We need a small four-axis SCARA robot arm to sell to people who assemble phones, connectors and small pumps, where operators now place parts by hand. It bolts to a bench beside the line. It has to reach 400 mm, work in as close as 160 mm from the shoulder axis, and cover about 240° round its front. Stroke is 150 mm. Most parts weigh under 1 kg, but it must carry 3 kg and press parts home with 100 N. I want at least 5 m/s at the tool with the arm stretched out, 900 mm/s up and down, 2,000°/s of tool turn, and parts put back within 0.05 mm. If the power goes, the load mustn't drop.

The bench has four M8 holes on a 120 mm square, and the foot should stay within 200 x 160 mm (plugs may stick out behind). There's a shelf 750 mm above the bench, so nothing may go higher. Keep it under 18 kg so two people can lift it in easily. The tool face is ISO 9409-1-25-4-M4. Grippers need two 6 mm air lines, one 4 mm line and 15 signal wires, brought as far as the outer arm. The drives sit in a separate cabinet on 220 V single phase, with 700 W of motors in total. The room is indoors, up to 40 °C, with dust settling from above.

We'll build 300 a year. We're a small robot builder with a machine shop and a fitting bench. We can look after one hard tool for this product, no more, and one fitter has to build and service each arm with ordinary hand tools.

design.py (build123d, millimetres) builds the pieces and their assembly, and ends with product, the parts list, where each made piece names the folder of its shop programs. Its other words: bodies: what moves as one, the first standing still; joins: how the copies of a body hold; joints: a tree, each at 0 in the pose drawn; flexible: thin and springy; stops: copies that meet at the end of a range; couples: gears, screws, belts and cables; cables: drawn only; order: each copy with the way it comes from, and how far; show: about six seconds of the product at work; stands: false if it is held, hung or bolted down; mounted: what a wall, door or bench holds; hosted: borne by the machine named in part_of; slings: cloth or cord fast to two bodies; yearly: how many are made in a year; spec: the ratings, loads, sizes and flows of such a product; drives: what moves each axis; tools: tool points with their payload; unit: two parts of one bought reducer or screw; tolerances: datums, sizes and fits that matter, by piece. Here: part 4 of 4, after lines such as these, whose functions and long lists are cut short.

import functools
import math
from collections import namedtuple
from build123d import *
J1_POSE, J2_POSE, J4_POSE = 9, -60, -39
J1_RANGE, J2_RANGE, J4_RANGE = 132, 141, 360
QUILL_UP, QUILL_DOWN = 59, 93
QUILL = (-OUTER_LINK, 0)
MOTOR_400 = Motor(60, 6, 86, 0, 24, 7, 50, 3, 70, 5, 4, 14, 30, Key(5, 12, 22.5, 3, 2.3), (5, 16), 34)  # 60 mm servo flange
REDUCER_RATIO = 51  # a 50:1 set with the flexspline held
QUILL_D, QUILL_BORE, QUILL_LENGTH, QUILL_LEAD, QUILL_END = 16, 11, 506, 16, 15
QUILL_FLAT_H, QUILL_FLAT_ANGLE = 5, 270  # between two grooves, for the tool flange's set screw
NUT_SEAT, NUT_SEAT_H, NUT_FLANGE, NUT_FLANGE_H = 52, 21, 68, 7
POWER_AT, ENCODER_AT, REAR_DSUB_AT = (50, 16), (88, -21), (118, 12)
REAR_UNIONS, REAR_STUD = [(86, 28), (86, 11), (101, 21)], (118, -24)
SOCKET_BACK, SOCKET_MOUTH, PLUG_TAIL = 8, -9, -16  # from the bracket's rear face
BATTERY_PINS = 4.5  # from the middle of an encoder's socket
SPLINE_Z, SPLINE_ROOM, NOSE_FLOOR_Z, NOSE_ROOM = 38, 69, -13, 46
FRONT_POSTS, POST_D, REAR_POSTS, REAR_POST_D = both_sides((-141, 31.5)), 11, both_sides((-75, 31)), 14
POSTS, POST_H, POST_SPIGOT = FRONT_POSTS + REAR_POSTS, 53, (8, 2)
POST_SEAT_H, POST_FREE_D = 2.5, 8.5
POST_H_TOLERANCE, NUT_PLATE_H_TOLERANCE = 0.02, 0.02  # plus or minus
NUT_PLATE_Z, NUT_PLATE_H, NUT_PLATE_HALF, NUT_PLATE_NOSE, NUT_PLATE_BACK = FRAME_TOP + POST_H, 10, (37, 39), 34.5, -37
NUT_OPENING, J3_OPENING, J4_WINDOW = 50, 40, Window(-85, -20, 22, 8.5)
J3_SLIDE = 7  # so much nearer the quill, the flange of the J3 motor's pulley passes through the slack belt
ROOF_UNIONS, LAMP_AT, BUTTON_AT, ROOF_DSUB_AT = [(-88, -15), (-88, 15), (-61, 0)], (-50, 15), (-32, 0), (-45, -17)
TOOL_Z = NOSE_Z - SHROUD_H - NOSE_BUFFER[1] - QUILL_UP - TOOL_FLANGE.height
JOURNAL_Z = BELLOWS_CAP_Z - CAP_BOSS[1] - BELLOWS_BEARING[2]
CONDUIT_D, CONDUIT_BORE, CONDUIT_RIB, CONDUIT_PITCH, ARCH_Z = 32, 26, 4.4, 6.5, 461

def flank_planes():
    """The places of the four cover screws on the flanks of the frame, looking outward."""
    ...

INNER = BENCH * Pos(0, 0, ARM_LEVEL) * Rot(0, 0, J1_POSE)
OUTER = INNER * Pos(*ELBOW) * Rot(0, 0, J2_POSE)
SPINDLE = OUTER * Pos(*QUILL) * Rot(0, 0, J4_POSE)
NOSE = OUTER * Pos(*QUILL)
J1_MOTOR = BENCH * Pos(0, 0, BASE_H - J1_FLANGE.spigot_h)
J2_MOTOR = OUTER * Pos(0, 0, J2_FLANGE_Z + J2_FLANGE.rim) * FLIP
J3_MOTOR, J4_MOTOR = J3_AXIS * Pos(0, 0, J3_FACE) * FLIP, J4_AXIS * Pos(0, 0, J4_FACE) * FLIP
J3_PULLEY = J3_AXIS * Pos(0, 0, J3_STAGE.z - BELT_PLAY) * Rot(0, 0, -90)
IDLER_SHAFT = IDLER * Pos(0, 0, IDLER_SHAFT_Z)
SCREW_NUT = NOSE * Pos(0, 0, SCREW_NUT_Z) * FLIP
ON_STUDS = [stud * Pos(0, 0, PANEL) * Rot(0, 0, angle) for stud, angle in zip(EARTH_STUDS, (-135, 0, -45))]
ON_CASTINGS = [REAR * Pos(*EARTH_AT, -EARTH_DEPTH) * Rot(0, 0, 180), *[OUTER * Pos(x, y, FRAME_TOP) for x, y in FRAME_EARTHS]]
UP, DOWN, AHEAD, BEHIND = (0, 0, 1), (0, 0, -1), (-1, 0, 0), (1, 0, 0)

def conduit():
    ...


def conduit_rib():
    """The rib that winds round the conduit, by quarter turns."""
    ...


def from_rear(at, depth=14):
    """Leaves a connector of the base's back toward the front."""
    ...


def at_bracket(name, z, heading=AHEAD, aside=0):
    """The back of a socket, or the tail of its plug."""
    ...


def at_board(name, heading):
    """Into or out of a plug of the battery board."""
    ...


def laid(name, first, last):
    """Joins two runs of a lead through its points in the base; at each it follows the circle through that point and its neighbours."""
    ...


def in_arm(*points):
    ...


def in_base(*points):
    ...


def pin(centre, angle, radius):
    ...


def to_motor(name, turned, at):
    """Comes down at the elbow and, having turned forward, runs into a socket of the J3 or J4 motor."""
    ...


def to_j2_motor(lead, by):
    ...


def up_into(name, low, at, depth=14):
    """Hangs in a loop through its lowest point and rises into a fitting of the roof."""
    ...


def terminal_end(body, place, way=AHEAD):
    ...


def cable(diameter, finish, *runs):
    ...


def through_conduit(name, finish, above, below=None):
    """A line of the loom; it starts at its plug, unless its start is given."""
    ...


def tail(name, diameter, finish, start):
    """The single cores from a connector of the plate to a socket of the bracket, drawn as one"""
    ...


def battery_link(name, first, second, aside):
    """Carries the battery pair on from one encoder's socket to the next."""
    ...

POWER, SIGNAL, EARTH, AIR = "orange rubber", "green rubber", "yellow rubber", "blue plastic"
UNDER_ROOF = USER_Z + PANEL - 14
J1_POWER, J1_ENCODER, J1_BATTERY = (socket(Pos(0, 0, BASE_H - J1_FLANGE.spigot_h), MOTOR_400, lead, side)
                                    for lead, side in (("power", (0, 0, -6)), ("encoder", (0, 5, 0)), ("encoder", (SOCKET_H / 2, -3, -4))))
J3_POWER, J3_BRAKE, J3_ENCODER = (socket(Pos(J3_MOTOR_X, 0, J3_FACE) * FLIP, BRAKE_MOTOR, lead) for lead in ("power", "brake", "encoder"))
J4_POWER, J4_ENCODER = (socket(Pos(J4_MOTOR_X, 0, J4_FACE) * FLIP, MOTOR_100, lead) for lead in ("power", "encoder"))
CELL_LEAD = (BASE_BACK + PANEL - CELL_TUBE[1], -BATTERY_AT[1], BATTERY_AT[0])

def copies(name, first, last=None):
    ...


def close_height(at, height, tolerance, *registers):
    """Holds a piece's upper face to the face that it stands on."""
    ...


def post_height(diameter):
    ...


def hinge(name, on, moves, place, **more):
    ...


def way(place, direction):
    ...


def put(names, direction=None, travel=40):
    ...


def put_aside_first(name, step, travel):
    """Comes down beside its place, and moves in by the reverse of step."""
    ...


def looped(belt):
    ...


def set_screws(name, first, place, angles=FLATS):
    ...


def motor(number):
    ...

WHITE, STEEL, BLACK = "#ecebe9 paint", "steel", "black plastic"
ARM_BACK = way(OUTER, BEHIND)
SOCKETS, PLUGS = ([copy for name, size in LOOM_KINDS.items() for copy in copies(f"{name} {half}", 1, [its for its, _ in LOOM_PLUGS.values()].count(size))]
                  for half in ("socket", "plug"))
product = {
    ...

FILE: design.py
    # Posts and plate set the screw nut square to the quill. The four posts of a robot are sorted to one length within 0.01, and the plate's faces are parallel within 0.02.
    "tolerances": {
        "Post": post_height(POST_D), "Rear post": post_height(REAR_POST_D),
        "Screw nut plate": close_height((QUILL[0] - (NUT_OPENING + NUT_FLANGE) / 4, 0), NUT_PLATE_H, NUT_PLATE_H_TOLERANCE,
                                        *[[x + POST_SPIGOT[0] / 2, y, POST_SEAT_H / 2] for x, y in FRONT_POSTS]),
    },
    "bodies": {
        "base": ["Base-1"],
        "J1 rotor": ["J1 rotor-1", "J1 wave generator-1", "J1 end screw-1", "J1 key-1"],
        "inner arm": ["Inner arm-1", "J1 circular spline-1", "J1 output O-ring-1", "J2 circular spline-1", "J2 output O-ring-1", *copies("Output screw", 1, 32),
                      *copies("Dowel", 1, 2), *copies("Joint cap", 1, 2), *copies("Joint cap screw", 1, 8), "Stop spacer-3", "Stop screw-3", "J1 stop buffer-3",
                      "Grease plug-1"],
        "outer arm": ["Outer arm frame-1", "J2 motor flange-1", *copies("Stator", 1, 2), *copies("Encoder", 1, 2), *copies("J2 motor screw", 1, 2),
                      "J2 motor O-ring-1", *copies("J2 flange screw", 1, 3), "J2 flange O-ring-1", "J2 flexspline-1", *copies("J2 reducer screw", 1, 12), "Dowel-3",
                      "Nut shroud-1", "Nose buffer-1", "Stop spacer-4", "Stop screw-4", "J2 stop buffer-1",
                      *copies("Nut bearing", 1, 2), *copies("Nut screw", 1, 12), "Stop cap-1", "Idler housing-1", *copies("Idler bearing outer ring", 1, 2), "Bore circlip-1",
                      *copies("Idler screw", 1, 3), *copies("Tensioning screw", 1, 8), "J4 second belt-1", "J4 first belt-1", "J3 belt-1",
                      *copies("Post", 1, 2), *copies("Rear post", 1, 2), *copies("Post screw", 1, 4), "Screw nut plate-1",
                      *copies("Pillar", 1, 2), *copies("Pillar screw", 1, 2),
                      "J4 motor plate-1", "J3 motor plate-1", *copies("Motor screw", 1, 4), "J3 stator-1", "J3 brake-1", "J3 encoder-1",
                      "User plate-1", *copies("Clinch nut", 1, 4), "User plate support-1", *copies("Plate screw", 5, 10), "Roof conduit fitting-1", "Lock nut-3",
                      *copies("Air union 6", 3, 4), "Air union 4-2", *copies("Union nut 6", 3, 4), "Union nut 4-2",
                      "Lamp-1", "Brake release button-1", *copies("Panel nut", 1, 2), "User connector-2", *copies("Jack post", 3, 4), *copies("Small nut", 3, 4),
                      "Earth stud-2", "Earth nut-2", "Earth terminal-2", *copies("Earth terminal", 5, 6), *copies("Bonding screw", 2, 3),
                      "Arm cover-1", *copies("Cover screw", 1, 8)],
        "J2 rotor": ["Rotor-1", "J2 wave generator-1", "J2 end screw-1", "Motor key-1"],
        "spline nut": ["Spline nut-1", "Spline nut pulley-1", *copies("Drive screw", 1, 6)],
        "idler": ["Idler shaft-1", "Idler key-1", "Idler pinion-1", "Idler pulley-1", "End washer-1", "Idler end screw-1",
                  *copies("Idler bearing inner ring", 1, 2), "Shaft circlip-1"],
        "J4 rotor": ["Rotor-2", "J4 motor pulley-1", "J4 end screw-1", "Motor key-2"],
        "screw nut": ["Screw nut-1", "Screw nut pulley-1", *copies("Nut screw", 13, 18)],
        "J3 rotor": ["J3 rotor-1", "J3 motor pulley-1", *copies("Set screw", 1, 2)],
        "quill": ["Quill-1", "Tool flange-1", "Tool flange screw-1", "Set screw-3", "Quill end screw-1", "Collar buffer-1", "Stop collar-1", "Stop collar screw-1",
                  "Quill circlip-1", "Bellows bearing inner ring-1", "Bellows cap-1", "Bellows cap screw-1"],
        "bellows holder": ["Bellows holder-1", "Bellows bearing outer ring-1", "Holder circlip-1", "Bellows-1"],
    },
    "joins": [
        *[[name, "Floor plate-1", "press"] for name in copies("Board standoff", 1, 4)],
        *[[name, "User plate-1", "press"] for name in [*copies("Clinch nut", 1, 4), "Earth stud-2"]],
        *[[name, "Connector plate-1", "press"] for name in ["Earth stud-1", "Earth stud-3", *copies("Bracket stud", 1, 3)]],
        *[[name, "Plug bracket-1", "snap"] for name in SOCKETS],
        *[[*pair, "snap"] for pair in zip(PLUGS, SOCKETS)],
        *[[name, f"Stop spacer-{k + 1}", "press"] for k, name in enumerate([*copies("J1 stop buffer", 1, 3), "J2 stop buffer-1"])],
        ["Nose buffer-1", "Nut shroud-1", "press"],
        ["Collar buffer-1", "Quill-1", "press"],
        ["Nut shroud-1", "Outer arm frame-1", "press"],
        ["Stop cap-1", "Nut bearing-2", "press"],
        ["J1 shaft seal-1", "J1 motor flange-1", "press"],
        ["Long dowel-1", "J1 motor flange-1", "press"],
        *[[name, "Inner arm-1", "press"] for name in copies("Dowel", 1, 2)],
        ["Dowel-3", "Outer arm frame-1", "press"],
        *[[name, "Idler shaft-1", "press"] for name in copies("Idler bearing inner ring", 1, 2)],
        ["Bore circlip-1", "Idler housing-1", "snap"],
        ["Shaft circlip-1", "Idler shaft-1", "snap"],
        ["Quill circlip-1", "Quill-1", "snap"],
        ["Holder circlip-1", "Bellows holder-1", "snap"],
        *[[name, "Quill-1", "clamp"] for name in ("Tool flange-1", "Stop collar-1", "Bellows cap-1")],
        ["Bellows-1", "Bellows holder-1", "clamp"],  # its lower band clamps it on the cover's neck too, which stands under slings
    ],
    "joints": [
        hinge("J1", "base", "inner arm", INNER, range=[-J1_RANGE - J1_POSE, J1_RANGE - J1_POSE]),
        hinge("J2", "inner arm", "outer arm", OUTER, range=[-J2_RANGE - J2_POSE, J2_RANGE - J2_POSE]),
        hinge("J4", "outer arm", "spline nut", NOSE * Pos(0, 0, SPLINE_Z), range=[-J4_RANGE, J4_RANGE]),
        {**hinge("J3", "spline nut", "quill", NOSE * Pos(0, 0, SPLINE_Z), range=[-QUILL_DOWN, QUILL_UP]), "type": "slide"},
        hinge("J1 rotor", "base", "J1 rotor", J1_MOTOR),
        hinge("J2 rotor", "outer arm", "J2 rotor", J2_MOTOR),
        hinge("idler", "outer arm", "idler", IDLER_SHAFT),
        hinge("J4 rotor", "outer arm", "J4 rotor", J4_MOTOR),
        hinge("screw nut", "outer arm", "screw nut", SCREW_NUT),
        hinge("J3 rotor", "outer arm", "J3 rotor", J3_MOTOR),
        hinge("bellows holder", "quill", "bellows holder", NOSE * Pos(0, 0, JOURNAL_Z)),
    ],
    # The controller ends J1 and J2 short of their buffers, which meet at 133.7 and 149.4 degrees, and uses 150 mm of the 152 between the quill's buffers.
    # It slows both toward those ends, so that the shorted windings can stop them short. The buffers are for jogging and for moves by hand; after a runaway
    # at speed, sleeves and stop screws are renewed and the reducer is checked.
    # It also bars the base, the conduit and the plugs and cables behind them, which the folded arm can reach: behind the shoulder's axis, the quill's axis
    # stays 100 mm off the base's middle plane. So J2 folds inward to 135 degrees with J1 at 90, and to 70 degrees with J1 at 132.
    # J1 and J2 are mastered with a pin in their zero notches, J3 on its upper buffer, and J4 with the flange's pin hole in line with the outer arm.
    "stops": [{"joint": "J3", "at": QUILL_UP, "between": ["Tool flange-1", "Nose buffer-1"]},
              {"joint": "J3", "at": -QUILL_DOWN, "between": ["Collar buffer-1", "Stop cap-1"]}],
    "couples": [
        {"follows": "J1 rotor", "drive": "J1", "ratio": REDUCER_RATIO, "between": ["J1 wave generator-1", "J1 circular spline-1"], "unit": True},
        {"follows": "J2 rotor", "drive": "J2", "ratio": -REDUCER_RATIO, "between": ["J2 wave generator-1", "J2 flexspline-1"], "unit": True},
        # The screw nut also turns with J4, one to one, or the quill would climb a lead a turn; only its share of J3 stands here
        {"follows": "screw nut", "drive": "J3", "ratio": -360 / QUILL_LEAD, "between": ["Screw nut-1", "Quill-1"], "unit": True},
        {"follows": "J3 rotor", "drive": "screw nut", "between": ["J3 motor pulley-1", "Screw nut pulley-1"], "belt": "J3 belt-1"},
        {"follows": "idler", "drive": "J4", "between": ["Idler pinion-1", "Spline nut pulley-1"], "belt": "J4 second belt-1"},
        {"follows": "J4 rotor", "drive": "idler", "between": ["J4 motor pulley-1", "Idler pulley-1"], "belt": "J4 first belt-1"},
    ],
    # The motors run to 6000 rpm. The drives limit their peak torque to what the reducers and belts bear.
    "drives": [
        {"joint": "J1", "by": ["J1 stator-1", "J1 rotor-1"], "rated": 25, "peak": 55, "speed": 590},
        {"joint": "J2", "by": ["Stator-1", "Rotor-1"], "rated": 12, "peak": 34, "speed": 590},
        {"joint": "J3", "by": ["J3 stator-1", "J3 rotor-1"], "rated": 150, "peak": 300, "speed": 1067, "brake": True, "with": "J4"},
        {"joint": "J4", "by": ["Stator-2", "Rotor-2"], "rated": 2.9, "peak": 6, "speed": 2600},
    ],
    "tools": [{"on": "Tool flange-1", "at": list((NOSE * Pos(0, 0, TOOL_Z)).position), "payload_kg": 3}],
    "slings": [["Bellows-1", "outer arm", "bellows holder"]],
    # Electrics. The cabinet (220 V single phase, breaker and fuses, four drives, 24 V supply, two-channel stop circuit) is left out. The stop is of category 1:
    # the drives brake first, and are then cut. When the mains or a drive fails, a relay that drops shorts the motor's windings and brakes it.
    # Motor rails, up to 230 V from the drives, by the power connector: J1 2.8 A, 8.4 A peak, 4 x 0.75 mm2; J2, J3, J4 1.1 A, 3.3 A peak, 4 x 0.5 mm2 each.
    # 24 V 0.3 A from the cabinet, by the power connector: brake output, lamp output and release button, in one 4-core cable to the button,
    # where the leads of brake and lamp plug in.
    # 5 V 0.6 A from the drives, by the encoder connector (4 x supply and data pair, shields on its shell): one shielded cable to each encoder.
    # 3.6 V 0.2 mA from the cell, by the battery board's diode and resistors: one lead to the J1 encoder, one along the three encoder sockets of the plug bracket,
    # whose eight ways take supply, data pair, battery pair and shield. The cell is changed from outside.
    # Earth, 1.5 mm2: from the power connector to a screw or stud of its own on the base and the connector plate; from a second stud of that plate to the outer
    # arm's frame, and on to the user plate; to each motor in its cable. The screw on the foot takes the site's earth lead. No cable runs in or on the inner arm.
    # User lines: 15 cores and three air tubes from the connector plate to the roof.
    # The loom is made and tested on the bench, in its conduit between the user plate and the base's top plate, and is changed with them as a unit. In the base it
    # ends in eight keyed plugs, a ring terminal and the three push-in tubes; in the arm, in the motors' plugs and a ring terminal. Every lead in the base is long
    # enough to be plugged in with the connector plate drawn out 80 mm.
    # The loom's cables are torsion cables for 360 degrees a metre; the arm twists them by 260 at most, either way.
    "cables": [
        cable(CONDUIT_D - 2.5, BLACK, conduit()),
        cable(CONDUIT_RIB, BLACK, conduit_rib()),
        cable(6, POWER, laid("J1 power", from_rear(pin(POWER_AT, 270, 10)), in_base((J1_POWER, UP)))),
        cable(4.5, SIGNAL, laid("J1 encoder", from_rear(pin(ENCODER_AT, 0, 5)), in_base((J1_ENCODER, (0, -1, 0))))),
        tail("J2 power", 4, POWER, from_rear(POWER_AT)),
        tail("J3 power", 4, POWER, from_rear(pin(POWER_AT, 140, 10))),
        tail("J4 power", 4, POWER, from_rear(pin(POWER_AT, 205, 10))),
        tail("brake", 3, "grey rubber", from_rear(pin(POWER_AT, 80, 10))),
        tail("J2 encoder", 3, SIGNAL, from_rear(pin(ENCODER_AT, 240, 5))),
        tail("J3 encoder", 3, SIGNAL, from_rear(pin(ENCODER_AT, 100, 5))),
        tail("J4 encoder", 3, SIGNAL, from_rear(pin(ENCODER_AT, 170, 6))),
        tail("user", 3, "grey rubber", from_rear(REAR_DSUB_AT, 7)),
        through_conduit("J2 power", POWER, to_j2_motor("power", (13, 13, 179))),
        through_conduit("J3 power", POWER, to_motor("J3 power", (-29, -8, 191), J3_POWER)),
        through_conduit("J4 power", POWER, to_motor("J4 power", (-20, 5, 139), J4_POWER)),
        through_conduit("J2 encoder", SIGNAL, to_j2_motor("encoder", (15, 4, 161))),
        through_conduit("J3 encoder", SIGNAL, in_arm(((-18, 1, 206), AHEAD), ((-51, 8, 202), AHEAD), (J3_ENCODER, AHEAD))),
        through_conduit("J4 encoder", SIGNAL, to_motor("J4 encoder", (-16, -9, 162), J4_ENCODER)),
        through_conduit("brake", "grey rubber", up_into("brake", (-15, -3, 195), BUTTON_AT)),
        through_conduit("earth", EARTH, in_arm(((13, -9, 142), DOWN), ((19, -32, 61), DOWN)) + terminal_end("outer arm", ON_CASTINGS[1]),
                        terminal_end("base", ON_STUDS[0], BEHIND)),
        cable(3, EARTH, terminal_end("outer arm", ON_CASTINGS[2], BEHIND), in_arm(((19, 32, 61), UP), ((13, 32, 216), UP)), terminal_end("outer arm", ON_STUDS[1])),
        cable(3, EARTH, laid("base earth", from_rear(pin(POWER_AT, 330, 11)), terminal_end("base", ON_CASTINGS[0]))),
        cable(3, EARTH, laid("plate earth", from_rear(pin(POWER_AT, 20, 11)), terminal_end("base", ON_STUDS[2]))),
        cable(3, "grey rubber", in_arm(((*BUTTON_AT, UNDER_ROOF), DOWN), ((-56, -4, 197), AHEAD), (J3_BRAKE, AHEAD))),
        cable(2.5, "red rubber", in_arm(((*BUTTON_AT, UNDER_ROOF), DOWN), ((-40, 8, 210), (-18, 15, 0)), ((*LAMP_AT, UNDER_ROOF), UP))),
        through_conduit("user", "grey rubber", up_into("user", (-17, -5, 200), ROOF_DSUB_AT, 7)),
        through_conduit("air 2", AIR, up_into("air 2", (-43, 8, 194), ROOF_UNIONS[1]), from_rear(REAR_UNIONS[0])),
        through_conduit("air 1", AIR, up_into("air 1", (-46, -24, 194), ROOF_UNIONS[0]), from_rear(REAR_UNIONS[1])),
        through_conduit("air 3", AIR, up_into("air 3", (-37, -7, 203), ROOF_UNIONS[2]), from_rear(REAR_UNIONS[2])),
        cable(2, "red rubber", laid("cell", in_base((CELL_LEAD, AHEAD)), at_board("cell", DOWN))),
        cable(2, "red rubber", laid("J1 battery", at_board("shoulder", UP), in_base((J1_BATTERY, AHEAD)))),
        cable(2, "red rubber", laid("arm battery", at_board("arm", UP), at_bracket("J4 encoder", SOCKET_BACK, AHEAD, BATTERY_PINS))),
        battery_link("link 1", "J4 encoder", "J3 encoder", -BATTERY_PINS),
        battery_link("link 2", "J3 encoder", "J2 encoder", BATTERY_PINS),
    ],
    "order": [
        put("Base-1"),
        {"group": "floor", "steps": [put("Floor plate-1"), put(copies("Board standoff", 1, 4), UP), put("Battery board-1", UP), put(copies("Small screw", 1, 4), UP)]},
        put("@floor", DOWN), put(copies("Floor screw", 1, 4), DOWN),
        {"group": "J1 reducer", "steps": [put(["J1 flexspline-1", "J1 circular spline-1"]), put("J1 flange O-ring-1", DOWN)]},
        # The wave generator centres the drive. The motor screws stay at 0.3 N m until it is in, and are tightened on the bench while the motor turns slowly;
        # in the base, the reducer screws are tightened in the same way, crosswise and in steps
        {"group": "J1 drive", "steps": [
            put("J1 motor flange-1"), put("Long dowel-1", UP), put("J1 shaft seal-1", DOWN), put(["J1 stator-1", "J1 rotor-1", "J1 encoder-1"], DOWN),
            put(copies("J1 motor screw", 1, 4), DOWN, 110), put_aside_first("J1 key-1", Vector(BEHIND) * MOTOR_400.key.width, 30),
            put("@J1 reducer", UP), put("J1 wave generator-1", UP), put("J1 end screw-1", UP)]},
        put("@J1 drive", UP, 140), put(copies("Reducer screw", 1, 12), UP),
        put(copies("Stop spacer", 1, 2), UP), put(copies("Stop screw", 1, 2), UP), put(copies("J1 stop buffer", 1, 2), UP),
        put("J1 output O-ring-1", UP),
        {"group": "inner arm", "steps": [
            put("Inner arm-1"), put("Dowel-1", DOWN), put("Dowel-2", UP), put("Stop spacer-3", DOWN), put("Stop screw-3", DOWN), put("J1 stop buffer-3", DOWN)]},
        put("@inner arm", UP), put(copies("Output screw", 1, 16), UP), put("Joint cap-1", UP), put(copies("Joint cap screw", 1, 4), UP),
        {"group": "J2 reducer", "steps": [put(["J2 flexspline-1", "J2 circular spline-1"]), put("J2 flange O-ring-1", UP)]},
        {"group": "J2 motor", "steps": [
            put(motor(1)), put("Motor key-1", ARM_BACK), put("J2 motor flange-1", DOWN), put("J2 motor O-ring-1", DOWN), put(copies("J2 motor screw", 1, 2), UP, 80)]},
        # The screws of the J2 motor and its flange stay at 0.3 N m until the wave generator is in, and are tightened while the motor turns slowly
        {"group": "elbow", "steps": [
            put("Outer arm frame-1"), put("Nut shroud-1", DOWN), put("Nose buffer-1", DOWN), put("Dowel-3", DOWN),
            put("@J2 reducer", DOWN), put(copies("J2 reducer screw", 1, 12), DOWN), put("@J2 motor", UP, 80), put(copies("J2 flange screw", 1, 3), UP, 90),
            put("J2 wave generator-1", DOWN), put("J2 end screw-1", DOWN), put("J2 output O-ring-1", DOWN),
            put("Stop spacer-4", DOWN), put("Stop screw-4", DOWN), put("J2 stop buffer-1", DOWN)]},
        put("@elbow", UP), put(copies("Output screw", 17, 32), DOWN), put("Grease plug-1", DOWN), put("Joint cap-2", DOWN), put(copies("Joint cap screw", 5, 8), DOWN),
        put(["Nut bearing-1", "Spline nut-1"], UP, 60), put(copies("Nut screw", 1, 6), UP), put("Spline nut pulley-1", UP), put(copies("Drive screw", 1, 6), UP),
        {"group": "idler", "steps": [
            put("Idler housing-1"), *[put([f"Idler bearing outer ring-{k}", f"Idler bearing inner ring-{k}"], DOWN) for k in (1, 2)],
            put("Bore circlip-1", DOWN), put("Idler shaft-1", UP), put("Shaft circlip-1", DOWN), put("Idler key-1", ARM_BACK), put("Idler pinion-1", UP)]},
        put("@idler", UP, 60), looped("J4 second belt-1"), put(copies("Idler screw", 1, 3), UP),
        put("Idler pulley-1", UP), put("End washer-1", UP), put("Idler end screw-1", UP),
        put(copies("Post", 1, 2) + copies("Rear post", 1, 2), UP, 60),
        {"group": "J4 motor", "steps": [
            put("J4 motor plate-1"), put(motor(2), UP), put(copies("Motor screw", 1, 2), UP, 80),
            put("Motor key-2", ARM_BACK), put("J4 motor pulley-1", DOWN), put("J4 end screw-1", DOWN)]},
        # The screws of the idler and the J4 motor stay loose until the nut plate is down and both belts are on; then the second belt is tensioned to 95 N, and the first to 40 N
        {"group": "nut plate", "steps": [
            put("Screw nut plate-1"), put(copies("Pillar", 1, 2), UP), put(copies("Pillar screw", 1, 2), DOWN),
            put("@J4 motor", DOWN, 90), put(copies("Tensioning screw", 1, 4), UP, 90), looped("J4 first belt-1")]},
        put("@nut plate", UP), put(copies("Post screw", 1, 4), UP, 90),
        {"group": "J3 motor", "steps": [
            put("J3 motor plate-1"), put(["J3 stator-1", "J3 rotor-1", "J3 brake-1", "J3 encoder-1"], UP), put(copies("Motor screw", 3, 4), UP, 120),
            put("J3 motor pulley-1", DOWN), *set_screws("Set screw", 1, J3_PULLEY)]},
        {"group": "quill", "steps": [put(["Nut bearing-2", "Screw nut-1", "Quill-1"]), put("Screw nut pulley-1", DOWN, 220), put(copies("Nut screw", 13, 18), DOWN)]},
        # The J3 belt lies slack while the quill enters it and the screw nut is lined up and tightened; then the motor drops into it and is drawn back to tension it to 37 N
        put("J3 belt-1", way(OUTER, AHEAD), 130), put("@quill", UP, 340), put(copies("Nut screw", 7, 12), UP), put("Stop cap-1", UP, 270),
        put_aside_first("@J3 motor", Vector(ARM_BACK) * -J3_SLIDE, 160), put(copies("Tensioning screw", 5, 8), UP, 130),
        put("Collar buffer-1", UP, 190), put("Stop collar-1", UP, 190), put("Quill circlip-1", UP, 190), put("Stop collar screw-1", way(SPINDLE, (0, 1, 0))),
        put("Tool flange-1", DOWN), put("Tool flange screw-1", way(SPINDLE, (0, 1, 0))), *set_screws("Set screw", 3, SPINDLE, [QUILL_FLAT_ANGLE]),
        put("Quill end screw-1", DOWN),
        put(copies("Earth terminal", 5, 6), UP), put(copies("Bonding screw", 2, 3), UP),
        {"group": "user plate", "steps": [
            put("User plate-1"), put(copies("Clinch nut", 1, 2), DOWN), put(copies("Clinch nut", 3, 4), way(OUTER, AHEAD)), put("Earth stud-2", UP),
            put(["Roof conduit fitting-1", *copies("Air union 6", 3, 4), "Air union 4-2", "Lamp-1", "Brake release button-1", "User connector-2"], UP),
            put(["Lock nut-3", *copies("Union nut 6", 3, 4), "Union nut 4-2", *copies("Panel nut", 1, 2)], DOWN),
            put(copies("Jack post", 3, 4), UP), put(copies("Small nut", 3, 4), DOWN), put("Earth terminal-2", DOWN), put("Earth nut-2", DOWN),
            put("User plate support-1", ARM_BACK), put(copies("Plate screw", 9, 10), ARM_BACK)]},
        put("@user plate", UP, 200), put(copies("Plate screw", 5, 8), ARM_BACK),
        put("Arm cover-1", UP, 380), put(copies("Cover screw", 1, 4), UP),
        *[put(f"Cover screw-{5 + k}", way(OUTER, tuple(plane.z_dir))) for k, plane in enumerate(flank_planes())],
        put("Bellows-1", UP, 220),
        {"group": "bellows holder", "steps": [
            put("Bellows holder-1"), put(["Bellows bearing outer ring-1", "Bellows bearing inner ring-1"], DOWN), put("Holder circlip-1", DOWN)]},
        put("@bellows holder", UP), put("Bellows cap-1", UP), put("Bellows cap screw-1", way(SPINDLE, (0, 1, 0))),
        put("Earth terminal-4", BEHIND), put("Bonding screw-1", BEHIND),
        {"group": "top plate", "steps": [put("Base top plate-1"), put("Base conduit fitting-1", UP), put("Lock nut-2", DOWN)]},
        put("@top plate", UP), put(copies("Plate screw", 1, 4), UP),
        {"group": "plug bracket", "steps": [put("Plug bracket-1"), put(SOCKETS, BEHIND)]},

        {"group": "connector plate", "steps": [
            put("Connector plate-1"), put(["Earth stud-1", "Earth stud-3", *copies("Bracket stud", 1, 3)], BEHIND),
            put(["Power connector-1", "Encoder connector-1", "Battery holder-1", *copies("Air union 6", 1, 2), "Air union 4-1", "User connector-1"], BEHIND, 60),
            put(["Lock nut-1", "Encoder connector nut-1", "Battery holder nut-1", *copies("Union nut 6", 1, 2), "Union nut 4-1"], AHEAD, 60),
            put(copies("Jack post", 1, 2), BEHIND), put(copies("Small nut", 1, 2), AHEAD), put("Earth terminal-3", AHEAD), put("Earth nut-3", AHEAD),
            put(copies("Bracket spacer", 1, 3), AHEAD), put("@plug bracket", AHEAD), put(copies("Bracket screw", 1, 3), AHEAD),
            put(PLUGS, AHEAD), put("Earth terminal-1", AHEAD), put("Earth nut-1", AHEAD)]},
        put("@connector plate", BEHIND, 80), put(copies("Connector plate screw", 1, 4), BEHIND),
        put("Battery-1", BEHIND, 60), put("Battery cap-1", BEHIND),
        put(["Earth screw-1", *copies("Foot bolt", 1, 4)], UP),
    ],
    "show": [
        {"move": {"J1": 30, "J2": 10, "J3": 45, "J4": 90, "bellows holder": -90}, "seconds": 1},
        {"move": {"J3": -85}, "seconds": 0.6},
        {"move": {"J3": 45}, "seconds": 0.6},
        {"move": {"J1": -25, "J2": 125, "J4": -270, "bellows holder": 270}, "seconds": 1.5},
        {"move": {"J3": -85}, "seconds": 0.6},
        {"move": {"J3": 45}, "seconds": 0.6},
        {"move": {"J1": 0, "J2": 0, "J3": 0, "J4": 0, "bellows holder": 0}, "seconds": 1.1},
    ],
    "stands": False,
    "mounted": ["Base-1", *copies("Foot bolt", 1, 4)],
    "spec": {"grams": 15500,  # the mass is an estimate, summed by link
             "volts": 220, "watts": 700, "mates": [["Base-1", "holes 120"]], "loads": [{"on": "Tool flange-1", "newtons": 100, "way": list(UP)}]},
}
